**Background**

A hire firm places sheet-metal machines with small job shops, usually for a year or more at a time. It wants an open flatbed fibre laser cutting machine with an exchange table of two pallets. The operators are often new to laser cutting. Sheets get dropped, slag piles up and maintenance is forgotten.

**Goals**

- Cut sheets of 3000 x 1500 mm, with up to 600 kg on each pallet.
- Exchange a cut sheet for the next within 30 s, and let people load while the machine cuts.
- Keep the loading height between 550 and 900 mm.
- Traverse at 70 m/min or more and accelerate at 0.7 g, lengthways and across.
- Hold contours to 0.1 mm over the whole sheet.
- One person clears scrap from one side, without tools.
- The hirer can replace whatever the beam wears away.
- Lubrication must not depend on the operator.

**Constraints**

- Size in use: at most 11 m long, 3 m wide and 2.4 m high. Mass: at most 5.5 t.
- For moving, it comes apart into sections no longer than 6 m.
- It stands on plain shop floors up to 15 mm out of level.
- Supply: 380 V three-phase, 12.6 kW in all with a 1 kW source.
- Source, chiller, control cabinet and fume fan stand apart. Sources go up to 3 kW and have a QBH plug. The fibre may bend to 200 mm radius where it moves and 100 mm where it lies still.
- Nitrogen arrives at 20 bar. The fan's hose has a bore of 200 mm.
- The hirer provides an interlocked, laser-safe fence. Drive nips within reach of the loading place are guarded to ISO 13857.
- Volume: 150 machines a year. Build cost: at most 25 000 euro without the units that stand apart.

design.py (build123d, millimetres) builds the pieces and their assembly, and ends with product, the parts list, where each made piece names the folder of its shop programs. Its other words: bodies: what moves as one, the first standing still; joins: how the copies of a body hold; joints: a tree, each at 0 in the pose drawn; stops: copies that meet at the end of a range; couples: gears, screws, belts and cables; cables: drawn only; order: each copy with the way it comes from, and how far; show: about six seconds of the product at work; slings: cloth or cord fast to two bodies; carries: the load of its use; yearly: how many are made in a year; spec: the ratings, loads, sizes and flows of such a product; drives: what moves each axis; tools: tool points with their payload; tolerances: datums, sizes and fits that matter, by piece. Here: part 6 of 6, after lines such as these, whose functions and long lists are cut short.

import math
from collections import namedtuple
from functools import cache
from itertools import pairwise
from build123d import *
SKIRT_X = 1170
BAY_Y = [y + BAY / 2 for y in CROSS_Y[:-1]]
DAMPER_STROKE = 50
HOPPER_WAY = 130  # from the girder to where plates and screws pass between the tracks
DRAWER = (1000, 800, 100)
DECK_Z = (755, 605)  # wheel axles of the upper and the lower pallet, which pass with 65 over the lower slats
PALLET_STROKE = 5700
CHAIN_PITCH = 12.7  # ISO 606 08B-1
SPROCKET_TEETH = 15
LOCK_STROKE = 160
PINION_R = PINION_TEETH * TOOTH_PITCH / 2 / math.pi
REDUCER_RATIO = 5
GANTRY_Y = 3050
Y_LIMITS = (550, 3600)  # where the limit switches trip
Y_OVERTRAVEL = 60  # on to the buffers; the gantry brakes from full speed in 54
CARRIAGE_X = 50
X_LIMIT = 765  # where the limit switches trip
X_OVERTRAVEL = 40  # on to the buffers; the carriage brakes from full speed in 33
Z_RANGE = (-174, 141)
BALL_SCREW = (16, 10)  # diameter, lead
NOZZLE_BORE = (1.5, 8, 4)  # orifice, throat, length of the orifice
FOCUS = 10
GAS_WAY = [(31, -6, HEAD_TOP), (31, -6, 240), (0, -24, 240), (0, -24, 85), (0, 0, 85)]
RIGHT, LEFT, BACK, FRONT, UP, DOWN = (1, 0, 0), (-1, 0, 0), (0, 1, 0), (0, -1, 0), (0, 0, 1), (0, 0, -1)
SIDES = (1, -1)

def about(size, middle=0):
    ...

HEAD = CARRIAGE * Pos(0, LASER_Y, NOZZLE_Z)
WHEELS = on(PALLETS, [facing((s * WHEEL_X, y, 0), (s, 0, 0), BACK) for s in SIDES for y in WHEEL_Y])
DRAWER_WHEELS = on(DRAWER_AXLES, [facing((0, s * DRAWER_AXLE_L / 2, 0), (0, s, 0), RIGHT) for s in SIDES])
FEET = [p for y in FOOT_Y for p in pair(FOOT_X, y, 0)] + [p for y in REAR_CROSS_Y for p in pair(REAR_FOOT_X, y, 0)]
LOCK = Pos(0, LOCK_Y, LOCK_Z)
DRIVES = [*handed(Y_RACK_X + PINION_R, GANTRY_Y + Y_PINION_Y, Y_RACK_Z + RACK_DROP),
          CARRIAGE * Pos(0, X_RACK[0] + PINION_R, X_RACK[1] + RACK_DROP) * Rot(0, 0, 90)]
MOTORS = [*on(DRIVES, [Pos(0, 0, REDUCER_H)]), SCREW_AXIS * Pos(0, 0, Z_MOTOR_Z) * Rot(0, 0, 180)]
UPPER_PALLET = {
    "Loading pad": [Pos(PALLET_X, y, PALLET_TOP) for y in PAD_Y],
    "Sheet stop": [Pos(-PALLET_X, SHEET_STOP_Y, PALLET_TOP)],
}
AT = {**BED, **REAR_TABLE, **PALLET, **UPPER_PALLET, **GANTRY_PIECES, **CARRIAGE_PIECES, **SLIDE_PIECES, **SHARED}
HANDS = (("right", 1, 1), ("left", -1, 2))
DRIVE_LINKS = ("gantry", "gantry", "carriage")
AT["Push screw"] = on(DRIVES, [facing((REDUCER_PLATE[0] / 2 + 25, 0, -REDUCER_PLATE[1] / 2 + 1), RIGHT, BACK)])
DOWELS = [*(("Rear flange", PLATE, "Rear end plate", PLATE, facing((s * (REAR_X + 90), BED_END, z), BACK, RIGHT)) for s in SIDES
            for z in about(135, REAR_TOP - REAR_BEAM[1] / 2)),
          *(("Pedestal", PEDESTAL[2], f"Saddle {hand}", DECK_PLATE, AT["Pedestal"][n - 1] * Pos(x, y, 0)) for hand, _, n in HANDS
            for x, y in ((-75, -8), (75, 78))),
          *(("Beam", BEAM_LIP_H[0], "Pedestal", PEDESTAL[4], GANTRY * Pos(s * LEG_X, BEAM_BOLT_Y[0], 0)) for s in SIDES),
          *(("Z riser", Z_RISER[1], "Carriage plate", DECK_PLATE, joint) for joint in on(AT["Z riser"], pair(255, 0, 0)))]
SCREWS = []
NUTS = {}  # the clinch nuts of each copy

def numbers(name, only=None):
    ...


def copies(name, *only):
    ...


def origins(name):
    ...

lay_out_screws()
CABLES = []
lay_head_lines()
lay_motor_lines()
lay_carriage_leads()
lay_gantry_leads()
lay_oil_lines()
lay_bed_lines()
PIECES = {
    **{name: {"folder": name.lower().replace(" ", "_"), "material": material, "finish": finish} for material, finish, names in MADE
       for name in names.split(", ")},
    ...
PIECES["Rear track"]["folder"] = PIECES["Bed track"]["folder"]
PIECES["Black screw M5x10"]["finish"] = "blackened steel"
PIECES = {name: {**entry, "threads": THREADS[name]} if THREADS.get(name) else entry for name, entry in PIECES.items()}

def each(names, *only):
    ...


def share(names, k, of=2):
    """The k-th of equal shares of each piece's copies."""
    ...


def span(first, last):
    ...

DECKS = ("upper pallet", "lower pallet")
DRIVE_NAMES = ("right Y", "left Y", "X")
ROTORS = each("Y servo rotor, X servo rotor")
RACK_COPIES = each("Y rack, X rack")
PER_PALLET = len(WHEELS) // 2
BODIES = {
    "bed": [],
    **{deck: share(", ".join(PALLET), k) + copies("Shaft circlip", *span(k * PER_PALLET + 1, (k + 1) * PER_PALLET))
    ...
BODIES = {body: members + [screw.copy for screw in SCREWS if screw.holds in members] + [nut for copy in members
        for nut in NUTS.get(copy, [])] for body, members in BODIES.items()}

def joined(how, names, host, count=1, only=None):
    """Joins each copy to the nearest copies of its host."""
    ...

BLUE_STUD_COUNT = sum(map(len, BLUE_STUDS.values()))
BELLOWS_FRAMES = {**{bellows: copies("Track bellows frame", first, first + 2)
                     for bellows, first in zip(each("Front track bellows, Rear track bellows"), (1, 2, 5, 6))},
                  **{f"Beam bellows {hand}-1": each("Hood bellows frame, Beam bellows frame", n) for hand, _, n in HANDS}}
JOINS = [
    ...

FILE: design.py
    *joined("press", "Idler bearing ring", "Idler stub"),
    *joined("press", "Lock bush", "Lock guide"),
    *joined("snap", "Bore circlip", "Pallet wheel"),
    *([clip, shaft, "snap"] for clip, shaft in zip(each("Shaft circlip, Screw circlip"), each("Wheel axle, Idler stub, Ball screw"))),
    *([pin.copy, pin.host, "press"] for pin in SCREWS if pin.copy in copies("Dowel")),
    *joined("press", "Spring pin", "Sprocket"),
    *joined("press", "Loose bearing inner ring, Fixed bearing inner ring", "Ball screw"),
    *joined("clamp", "Ball screw, Z servo rotor", "Coupling"),
    *([hub, rotor, "clamp"] for hub, rotor in zip(copies("Reducer input"), ROTORS)),
    # cloth is bonded to its end frames
    *([bellows, frame, "glue"] for bellows, frames in BELLOWS_FRAMES.items() for frame in frames),
    # the chains' end links are pinned to their brackets, and only the sleeve is bonded
    *([chain, end, "glue"] for k, chain in enumerate(each("Y cable chain, X cable chain, Z cable chain"))
      for end in share("Chain end bracket", k, 3)),
]


def slide(name, base, body, place, axis, limits, **more):
    return {"name": name, "type": "slide", "on": base, "moves": body, "at": list(place.position), "axis": list(axis),
            "range": list(limits), **more}


def hinge(body, base, place, axis):
    return {"name": body, "type": "hinge", "on": base, "moves": body, "at": list(place.position), "axis": list(axis)}


# from buffer to buffer; the controller keeps between the limit switches, 3050 x 1530
Y_RANGE = [y - e * Y_OVERTRAVEL - GANTRY_Y for y, e in zip(Y_LIMITS, SIDES)]
X_RANGE = about(2 * (X_LIMIT + X_OVERTRAVEL), -CARRIAGE_X)

JOINTS = [
    slide("Y", "bed", "gantry", AT["Y guide block"][0], BACK, Y_RANGE),
    slide("X", "gantry", "carriage", AT["X guide block"][0], RIGHT, X_RANGE),
    # Z reaches the lower deck; with the upper pallet in the bed, the controller stops it 150 higher
    slide("Z", "carriage", "head", AT["Ball nut"][0], UP, Z_RANGE),
    slide("focus", "head", "focus", AT["Focus carrier"][0], UP, (-FOCUS, FOCUS)),
    slide(DECKS[0], "bed", DECKS[0], WHEELS[0], BACK, (0, PALLET_STROKE)),
    slide(DECKS[1], "bed", DECKS[1], WHEELS[PER_PALLET], BACK, (-PALLET_STROKE, 0)),
    slide("pallet lock", "bed", "pallet lock", LOCK, UP, (0, LOCK_STROKE)),
    hinge("Z screw", "carriage", AT["Ball screw"][0], UP),
    *(hinge(f"{name} pinion", link, drive, UP) for name, link, drive in zip(DRIVE_NAMES, DRIVE_LINKS, DRIVES)),
    *(hinge(f"{name} rotor", link, motor, UP) for name, link, motor in zip(DRIVE_NAMES, DRIVE_LINKS, MOTORS)),
    hinge("drive shaft", "bed", AT["Pillow block"][0], RIGHT),
    hinge("gearmotor shaft", "bed", AT["Gearmotor"][0], RIGHT),
    *(hinge(f"idler {n}", "bed", place, RIGHT) for n, place in enumerate(AT["Idler sprocket"], 1)),
    *(hinge(f"wheel {k + 1}", DECKS[k // PER_PALLET], place, RIGHT) for k, place in enumerate(WHEELS)),
    *(slide(f"damper {n}", "bed", f"damper {n}", place, LEFT, (0, DAMPER_STROKE)) for n, place in enumerate(AT["Damper cylinder"], 1)),
    *(slide(f"drawer {n}", "bed", f"drawer {n}", place, RIGHT, (0, SKIRT_X + DRAWER[0] / 2 + 30), comes_out=True, lifts_off=True)
      for n, place in enumerate(AT["Scrap drawer"], 1)),
    *(hinge(f"drawer wheel {k + 1}", f"drawer {k // 4 + 1}", place, BACK) for k, place in enumerate(DRAWER_WHEELS)),
]


def stop(joint, at, *between):
    return {"joint": joint, "at": at, "between": list(between)}


STOPS = [
    stop("Y", Y_RANGE[0], "Saddle right-1", "Buffer-1"), stop("Y", Y_RANGE[1], "Saddle right-1", "Buffer-3"),
    stop("X", X_RANGE[0], "Carriage shelf-1", "Buffer-6"), stop("X", X_RANGE[1], "Carriage shelf-1", "Buffer-5"),
    stop("Z", Z_RANGE[0], "Nut housing-1", "Z buffer-1"), stop("Z", Z_RANGE[1], "Nut housing-1", "Z buffer-3"),
    *(stop("focus", s * FOCUS, "Focus carrier-1", "Cutting head-1") for s in SIDES),
    stop(DECKS[0], 0, "Pallet end-1", "Buffer-7"), stop(DECKS[0], PALLET_STROKE, "Pallet end-2", "Buffer-11"),
    stop(DECKS[1], 0, "Pallet end-4", "Buffer-13"), stop(DECKS[1], -PALLET_STROKE, "Pallet end-3", "Buffer-9"),
    *(stop(f"damper {n}", 0, *each("Damper plate, Duct", n)) for n in numbers("Duct")),
    *(stop(f"damper {n}", DAMPER_STROKE, *each("Damper rod, Damper cylinder", n)) for n in numbers("Duct")),
    *(stop("pallet lock", end, "Lock rod-1", "Lock cylinder-1") for end in (0, LOCK_STROKE)),
    *(stop(f"drawer {n}", 0, f"Scrap drawer-{n}", f"Drawer stop-{2 * n}") for n in numbers("Scrap drawer")),
]


def couple(follows, drive, ratio, *between, **how):
    return {"follows": follows, "drive": drive, "ratio": ratio, "between": list(between), **how}


PINION_TURN = math.degrees(1 / PINION_R)
SPROCKET_TURN = 360 / (SPROCKET_TEETH * CHAIN_PITCH)

COUPLES = [
    *(couple(f"{name} pinion", name[-1], way * PINION_TURN, pinion, rack, unit=True)
      for name, way, pinion, rack in zip(DRIVE_NAMES, (1, -1, -1), copies("Pinion"), RACK_COPIES)),
    *(couple(f"{name} rotor", f"{name} pinion", REDUCER_RATIO, *each("Reducer input, Reducer output", n), unit=True)
      for n, name in enumerate(DRIVE_NAMES, 1)),
    couple("Z screw", "Z", -360 / BALL_SCREW[1], "Ball screw-1", "Ball nut-1", unit=True),
    couple("drive shaft", DECKS[0], -SPROCKET_TURN, "Sprocket-1", "Tow link-1", belt="Tow chain-1"),
    couple(DECKS[1], "drive shaft", 1 / SPROCKET_TURN, "Tow link-3", "Sprocket-1", belt="Tow chain-1"),
    couple("gearmotor shaft", "drive shaft", 1, "Sprocket-4", "Sprocket-3", belt="Motor chain-1"),
    *(couple(f"idler {n}", "drive shaft", 1, *each("Idler sprocket, Sprocket", n), belt=f"Tow chain-{n}") for n in numbers("Tow chain")),
]


def drive(joint, by, rated, peak, speed, **more):
    return {"joint": joint, "by": by, "rated": rated, "peak": peak, "speed": speed, **more}


AXIS_DRIVES = [
    drive("Y", each("Y servo motor, Y servo rotor", 1), 1430, 4250, 1333),  # two motors give half each; one is named
    drive("X", each("X servo motor, X servo rotor"), 540, 1600, 1333),
    drive("Z", each("Z servo motor, Z servo rotor"), 720, 2150, 500, brake=True),
    drive("focus", each("Cutting head, Focus carrier"), 30, 60, 100),
    drive(DECKS[0], each("Gearmotor, Gearmotor output"), 3900, 7000, 350, brake=True),
    drive("pallet lock", each("Lock cylinder, Lock rod"), 415, 483, 300),
    *(drive(f"damper {n}", each("Damper cylinder, Damper rod", n), 415, 483, 200) for n in numbers("Duct")),
]


# ---------------------------------------------------------------- order of assembly

def put(what, way=None, travel=300, only=(), **more):
    step = {"put": each(what, *only) if isinstance(what, str) else list(what), **more}
    return {**step, "from": list(way), "travel": travel} if way else step


def sideways(names, travel=300, way=1):
    """Right copies from the right and left ones from the left, or from the middle if way is -1."""
    return [put([f"{name}-{n}" for name in names.split(", ") for n in numbers(name) if s * origins(name)[n - 1][0] > 0], (way * s, 0, 0),
                travel) for s in SIDES]


def endways(names, travel=100, only=None, way=1):
    """Each copy comes down its own axis."""
    ways = {}
    for name in names.split(", "):
        for n in numbers(name, only):
            ways.setdefault(tuple(round(way * v) for v in AT[name][n - 1].z_axis.direction), []).append(f"{name}-{n}")
    return [put(batch, axis, travel) for axis, batch in ways.items()]


def group(name, steps, way=None, travel=300, **more):
    return [{"group": name, "steps": steps}, put([f"@{name}"], way, travel, **more)]


def feet(only):
    count = len(FEET)
    return [*(step for n in only
              for step in group(f"foot {n}",
                                [put("Foot plate", only=[n]), put("Levelling stud", UP, 30, [n]), put("Levelling nut", UP, 80, [n])], DOWN,
                                100)),
            *(put("Levelling nut", only=[n + count], path=[[0, 0, 45], [200 if n % 2 else -200, 0, 0]]) for n in only)]


def pallet(k):
    wheels = span(k * PER_PALLET + 1, (k + 1) * PER_PALLET)
    return [put("Pallet side", only=[2 * k + 1]), put(share("Pallet end, Pallet cross tube", k), LEFT),
            put("Pallet side", LEFT, only=[2 * k + 2]),
            put(share("Comb lug", k), UP), *endways("Wheel axle", only=wheels), put(share("Tow lug, Side stop, Front stop", k), UP),
            put(share("Lock tongue", k), FRONT), put(share("Tow link", k), (DOWN, UP)[k]),
            put(share("Comb bar", k), UP), put(share("Cover strip", k), UP),
            *(step for n in wheels
              for step in group(f"wheel {n}",
                                [put("Pallet wheel", only=[n]), *endways("Wheel bearing outer ring, Wheel bearing inner ring", 30, [n]),
                                 *endways("Bore circlip", 30, [n])],
                                                     WHEELS[n - 1].z_axis.direction, 50)),
            *endways("Shaft circlip", 30, wheels)]


def drawer(n):
    return group(f"drawer {n}", [put("Scrap drawer", only=[n]), put("Drawer axle", DOWN, only=[2 * n - 1, 2 * n]),
                                 put("Drawbar", RIGHT, only=[n]), put("Grip post", UP, only=[n]), put("Drawer grip", UP, only=[n]),
                                 *endways("Drawer wheel, Drawer wheel hub", 40, span(4 * n - 3, 4 * n)),
                                 put(share("Scrap tray", n - 1, len(BAY_Y)), UP)], RIGHT, 1800)


def idler(side, n):
    return group(f"idler {n}", [put("Idler slide", only=[n]), *endways("Idler stub", 30, [n]),
                                *endways("Idler sprocket, Idler bearing ring", 40, [n]), *endways("Shaft circlip", 30, [len(WHEELS) + n])],
                 (-side, 0, 0), 100)


def bellows(copy, along, **way):
    """It is bonded to its two frames first, and goes in with them."""
    first, second = BELLOWS_FRAMES[copy]
    return group(f"{copy} with frames", [put([first]), put([copy], along, 30), put([second], along, 30)], **way)


def earth_point(n):
    return [*endways("Toothed washer", 40, [n]), *endways("Earth lug", 40, [n])]


def stop_button(n):
    return [*endways("Emergency stop button", 60, [n]), *endways("Stop button nut", 60, [n], -1)]


def rack_drive(n):
    return [put("Oil nozzle", UP, 30, [n]), put("Reducer plate", UP, only=[n]), put("Push block", UP, only=[n]), *endways("Push screw", 30, [n]),
            *group(f"reducer {n}",
                   [put("Reducer, Reducer input, Reducer output", only=[n]), put("Pinion", DOWN, 50, [n]),
                    put("Pinion washer", DOWN, 20, [n])], UP, 400),
            put([ROTORS[n - 1].replace("rotor", "motor"), ROTORS[n - 1]], UP)]


def leg_housing(hand, side, n):
    return group(f"leg housing {hand}",
                 [put("Leg inner wall", only=[n]), put("Leg front wall", FRONT, only=[n]), put("Leg rear wall", BACK, only=[n]),
                  put("Housing bearer", UP, 400, [n, n + 2]),
                                         put(f"Leg outer wall {hand}", (side, 0, 0))], UP, 500)


BED_FEET, REAR_FEET = span(1, 6), span(7, 12)
STEPS = [
    # the bed is welded, and its seats are finished
    put("Girder", only=[1]), put("Cross tube", LEFT, only=span(1, 5)), put("Girder", LEFT, only=[2]), put("Front bulkhead, Bulkhead", UP),
    put("Drawer runner", DOWN), put("Drawer stop", UP, 600), put("Chute plate", UP, 600),
    *group("lock frame", [put("Lock cheek", only=[1]), put("Lock guide", LEFT), put("Lock cheek", LEFT, only=[2])], UP),
    put("Leg", DOWN, only=BED_FEET),
    *(step for n in numbers("Duct") for step in group(f"duct {n}", [put("Duct", only=[n]), put("Duct floor", DOWN, only=[n])], UP)),
    put("Exhaust spigot", BACK),
    put("Track wall", UP), put("Bed track", UP, only=[3, 4]), put("Bed track", UP, only=[1, 2]),
    *endways("Jack block"), put("Switch arm", LEFT, 100, [1]), put("Switch arm", RIGHT, 100, [2, 3]),
    put("Rail seat", UP), put("Rack seat", UP), put("Stop post", UP),
    put("Front end plate", FRONT), put("Rear end plate", BACK), *sideways("Wing post, Skirt post"), put("Front ledge", UP),
    put("Ledge", UP, only=[3, 4]), put("Ledge", UP, only=[1, 2, 5, 6]), put("Outrigger", DOWN), put("Y chain tray", UP),
    *feet(BED_FEET),
    # in between the tracks, the way that they are changed
    *(put("Hopper plate", only=range(n, len(AT["Hopper plate"]) + 1, 2), path=[[-HOPPER_WAY * s, 0, 0], [0, 0, 600]]) for _, s, n in HANDS),
    *(step for n in numbers("Duct")
      for step in group(f"damper {n}",
                        [put("Damper cylinder, Damper rod", only=[n]), put("Damper bridge", RIGHT, 100, [n]),
                         put("Damper plate", RIGHT, 30, [n])], path=[[-15, 0, 0], [0, 0, 400]])),
    put("Duct shield", UP),
    put("Lock bush", DOWN, 100, [1]), put("Lock bush", only=[2], path=[[0, 0, 30], [0, -100, 0]]), put("Lock bush", UP, 100, [3]),
    *group("pallet lock", [put("Lock cylinder, Lock rod"), put("Lock bracket", UP), put("Lock pin", UP, 40)],
           path=[[0, 0, -30], [0, -400, 0]]),
    *endways("Grommet", 80, [1, 2]),
    *(step for n in numbers("Scrap drawer") for step in drawer(n)),
    put("Y rail", UP), put("Y rack", UP), put("Y guide block", BACK, 1250, [1, 3]), put("Y guide block", BACK, 850, [2, 4]),
    *endways("Buffer", 20, [*span(1, 4), *span(7, 10)]), *endways("Limit switch", 40, span(1, 4)), put("Limit switch", UP, only=[9]),
    *(step for _, s, n in HANDS for step in idler(s, n)), *endways("Jack screw", 60),
    # rear table, pallets and their drive
    *group("rear table", [
        put("Rear beam", only=[1]), put("Cross tube", LEFT, only=[6, 7]), put("Apron cross tube, End beam", LEFT),
        put("Rear beam", LEFT, only=[2]),
        put("Rear flange", FRONT), put("Leg", DOWN, only=REAR_FEET),
        put("Rear post, Bearing stand, Buffer post, Gearmotor base", UP), *sideways("Rear rail", 100, -1), *sideways("Rear track", 100, -1),
        put("Switch arm", RIGHT, 100, [4]), *feet(REAR_FEET),
        put("Limit switch", UP, only=[10]), put("Gearmotor shim", path=[[0, 0, 20], [0, -400, 0], [0, 0, 600]]), *sideways("Rear skirt, Outlet skirt"),
        *group("gearmotor", [put("Gearmotor, Gearmotor output"), put("Sprocket", RIGHT, 60, [4]), put("Spring pin", UP, 60, [4])],
               path=[[0, 0, 20], [0, -400, 0], [0, 0, -600]]),
        *group("drive shaft", [put("Drive shaft"), put("Sprocket", RIGHT, 900, [3]),
                               *(put("Pillow block, Pillow block inner ring", way, 900, [n])
                                 for n, way in ((3, RIGHT), (1, RIGHT), (2, LEFT))), put("Sprocket", RIGHT, 60, [1]),
                               put("Sprocket", LEFT, 60, [2]),
                               put("Spring pin", UP, 60, [1, 2, 3]), put("Grub screw, Washer", UP, 80)], UP),
        put("Drive apron right, Drive apron left", path=[[0, -12, 0], [0, 0, 700]]), *sideways("Chain rail", 100, -1), *endways("Buffer", 20, span(11, 14)),
        *group(DECKS[1], pallet(1), FRONT, 5000)], BACK),
    *group(DECKS[0], [*pallet(0), put(each(UPPER_PALLET), UP)], UP), put("Guard strip", path=[[0, 0, 1], [0, -5000, 0]]),
    put("Tow chain, Motor chain", in_place="threaded"), put("Slat", UP), put("Calibration plate", UP),
    # gantry
    put("Saddle right, Saddle left", UP), put("Pedestal", UP), *rack_drive(1), *rack_drive(2),
    *(step for side in HANDS for step in leg_housing(*side)), put("Oil distributor", UP, 400, [1, 2]),
    put("Beam", UP), *earth_point(3), *endways("X rail"), put("X rack", UP), put("X guide block", RIGHT, 1400, [1, 3]),
    put("X guide block", RIGHT, 1200, [2, 4]),
    put("X stop block", UP), *endways("Buffer, Limit switch", 40, [5, 6]),
    # carriage, Z slide and head
    *group("carriage", [put("Carriage shelf"), put("Gusset", UP), put("Carriage plate", FRONT)], path=[[0, 0, 1], [0, -400, 0]]),
    *endways("Standoff", 20, span(5, 8)), put("Terminal board", BACK, 30, [2]), *earth_point(4), put("Oil distributor", UP, only=[3]),
    *rack_drive(3), put("Gas valves, Oxygen regulator", UP),
    put("Z riser", FRONT), put("Z rail", FRONT), put("Z guide block", UP, 500, [1, 3]), put("Z guide block", UP, 350, [2, 4]),
    *endways("Limit switch", 100, [7, 8]), put("Hood lug", FRONT),
    *group("Z screw", [
        put("Ball screw, Ball nut"), put("Nut housing", DOWN), put("Loose bearing inner ring, Loose bearing outer ring", DOWN, 30),
        put("Screw circlip", DOWN, 20), put("Loose bearing housing", DOWN, 30),
        put("Fixed bearing housing", UP, 80), put("Fixed bearing inner ring, Fixed bearing outer ring", UP, 80),
        put("Bearing retainer", UP, 80), put("Bearing lock nut", UP, 50), put("Coupling", UP, 50),
        *endways("Z buffer", 15)], FRONT),
    put("Z motor plate", FRONT), put("Z servo motor, Z servo rotor", UP),
    *group("Z slide", [put("Z slide"), put("Switch dog", BACK)], FRONT),
    *group("mast", [put("Z chain mast"), put("Chain end bracket", FRONT, only=[6])], FRONT),
    put("Head adapter, Height sensor amplifier", FRONT), put("Oil distributor", FRONT, only=[4]),
    *group("cutting head",
           [put("Cutting head, Focus carrier, Focus lens, Collimator lens, Protective window, Window drawer, Ceramic ring"),
            put("Nozzle", DOWN, 20), put("Fibre lock ring", UP, 30)], FRONT),
    put("Fibre plug", path=[[0, 0, 45], [0, -200, 0]], turn={"at": list(HEAD.position), "axis": list(UP), "angle": 90}),
    # housings, chains and bellows
    *group("hood", [put("Hood roof"), put("Hood side left", LEFT), put("Hood cleat", RIGHT), *endways("Window trim, Roof trim")],
           path=[[-15, 0, 0], [0, 0, 900]]),
    put("Hood side right", path=[[15, 0, 0], [0, 0, 900]]), put("Head cover", FRONT),
    put("X chain bracket", BACK), put("Z chain bracket", UP), put("Chain end bracket", BACK, only=[4]),
    put("Chain end bracket", UP, only=[5]),
    *(step for copy in each("Front track bellows, Rear track bellows") for step in bellows(copy, BACK, way=UP, travel=700)),
    put("Bellows visor", FRONT), put("Leg lid", UP), put("Lid trim", UP), *sideways("Vent grille"),
    *(step for n in (1, 2) for step in group(f"X tray {n}", [put("X chain tray", only=[n]), put(share("Tray bracket", n - 1), DOWN)], BACK,
                                             600)),
    put("Chain end bracket", UP, 100, [3]),
    *(step for hand, s, _ in HANDS for step in bellows(f"Beam bellows {hand}-1", (s, 0, 0), path=[[5 * s, 0, 0], [0, 0, 800]])),
    *sideways("Beam end plate right, Beam end plate left"),
    *(step for hand, s, n in HANDS
      for step in group(f"end cap {hand}",
                        [put("End cap", only=[n]), put("End cap cheek", FRONT, only=[n]), put("End cap cheek", BACK, only=[n + 2])],
                        (s, 0, 0))),
    *endways("Grommet", 80, [3, 4]), put("Oil pump", BACK),
    *group("front cover", [
        put("Front cover left"), put("Front cover right", RIGHT), put("Front cap", UP), put("Cover stiffener", BACK),
        *group("blue panel", [put("Blue panel"), put(copies("Weld stud")[:BLUE_STUD_COUNT], BACK)], FRONT),
        *group("black panel", [put("Black panel"), put(copies("Weld stud")[BLUE_STUD_COUNT:], BACK)], FRONT, 1300),
        put("Flange nut", BACK, 30), *stop_button(1)], FRONT, 1300),
    *sideways("Front skirt right, Front skirt left, Back skirt"), put("End skirt", BACK),
    *(step for hand, _, n in HANDS for step in group(f"guard {hand}", [put(f"Drive guard {hand}"), *stop_button(n + 1)], UP, 400)),
    *group("junction box", [
        put("Junction box"), *earth_point(1), put("Box outlet wall", FRONT), put("Box inlet wall", BACK),
        *endways("Standoff", 200, span(1, 4)), put("Terminal board", LEFT, only=[1]),
        put("Machine connector, Gas inlet, Fibre gland, Air valves", BACK)], LEFT),
    put("Port grommet", DOWN, 100), put("Outlet seal", FRONT, 100), *earth_point(2), put("Box lid", LEFT),
    put("Y chain arm, Cable riser", LEFT), put("Chain end bracket", UP, 100, [1]), put("Chain end bracket", LEFT, only=[2]),
    put("Y cable chain, X cable chain, Z cable chain", in_place="threaded"),  # unrolled into place and pinned at both ends
]


def with_nuts(steps):
    """Presses the clinch nuts into each sheet before it goes in."""
    done = []
    for step in steps:
        if "group" in step:
            done.append({**step, "steps": with_nuts(step["steps"])})
            continue
        for sheet in (copy for copy in step["put"] if copy in NUTS):
            nuts = [nut.rpartition("-") for nut in NUTS[sheet]]
            pressing = [move for size in sorted({name for name, _, _ in nuts})
                        for move in endways(size, 10, [int(n) for name, _, n in nuts if name == size])]
            done += [{"group": f"{sheet} with nuts", "steps": [put([sheet]), *pressing]}, {**step, "put": [f"@{sheet} with nuts"]}]
        if plain := [copy for copy in step["put"] if copy not in NUTS]:
            done.append({**step, "put": plain})
    return done


def with_screws(steps, waiting):
    """Adds each screw as soon as both of its pieces are there; gives the steps and all that they put."""
    there, done, aside = set(), [], set()
    for step in steps:
        if "group" in step:
            inner, aside = with_screws(step["steps"], waiting)
            done.append({**step, "steps": inner})
            continue
        done.append(step)
        there |= aside if step["put"][0].startswith("@") else set(step["put"])
        due = [screw for screw in waiting if {screw.holds, screw.host} <= there]
        for way, travel in sorted({(screw.out, screw.travel) for screw in due}):
            batch = [screw.copy for screw in due if (screw.out, screw.travel) == (way, travel)]
            done.append(put(batch, path=[[travel * v for v in way], [0, 0, 600]]) if travel == HOPPER_WAY else put(batch, way, travel))
        waiting[:] = [screw for screw in waiting if screw not in due]
    return done, there


product = {
    "name": "Fibre laser cutting machine with exchange table",
    "yearly": 150,
    "pieces": PIECES,
    "bodies": BODIES,
    "joins": JOINS,
    "joints": JOINTS,
    "stops": STOPS,
    "couples": COUPLES,
    "slings": [*([copy, "bed", "gantry"] for copy in each("Front track bellows, Rear track bellows, Y cable chain")),
               *([copy, "gantry", "carriage"] for copy in each("Beam bellows left, Beam bellows right, X cable chain")),
               ["Z cable chain-1", "carriage", "head"]],
    "drives": AXIS_DRIVES,
    "tools": [{"on": "Nozzle-1", "at": list(HEAD.position), "payload_kg": 0}],  # the head touches nothing
    "cables": CABLES,
    "order": with_screws(with_nuts(STEPS), list(SCREWS))[0],
    "show": [
        {"move": {"Z": 100, "Y": -2200, "X": -600, "damper 1": DAMPER_STROKE, "pallet lock": LOCK_STROKE}, "seconds": 1.8},
        {"move": {"Z": -2, "focus": -5}, "seconds": 0.4},
        {"move": {"X": 500}, "seconds": 1},
        {"move": {"Y": -1300, "damper 1": 0, "damper 2": DAMPER_STROKE}, "seconds": 0.9},
        {"move": {"X": -600, "Y": -2200}, "seconds": 1.1},
        {"move": {"Z": 120, "focus": 0, "damper 2": 0, "pallet lock": 0}, "seconds": 0.6},
        {"move": {DECKS[0]: PALLET_STROKE, "X": 0, "Y": 0}, "seconds": 2.5},
        {"move": {"pallet lock": LOCK_STROKE, "Z": DECK_Z[1] - DECK_Z[0] - 2, "damper 3": DAMPER_STROKE}, "seconds": 0.7},
        {"move": {"X": 500}, "seconds": 0.6},
    ],
    "tolerances": {"together": [list(pair) for pair in sorted({(piece, host) for piece, _, host, *_ in DOWELS})]},
    "carries": [{"on": share("Slat", k), "newtons": 5900} for k in range(2)],
    "spec": {"grams": 4900000, "volts": 380, "watts": 12600,
             "flows": [{"of": "nitrogen", "bar": 20, "in": list(HEAD.position + Vector(GAS_WAY[0]) - Vector(0, 0, 2)),
                        "out": list(HEAD.position + Vector(0, 0, 1)), "bore": NOZZLE_BORE[0]}]},
}
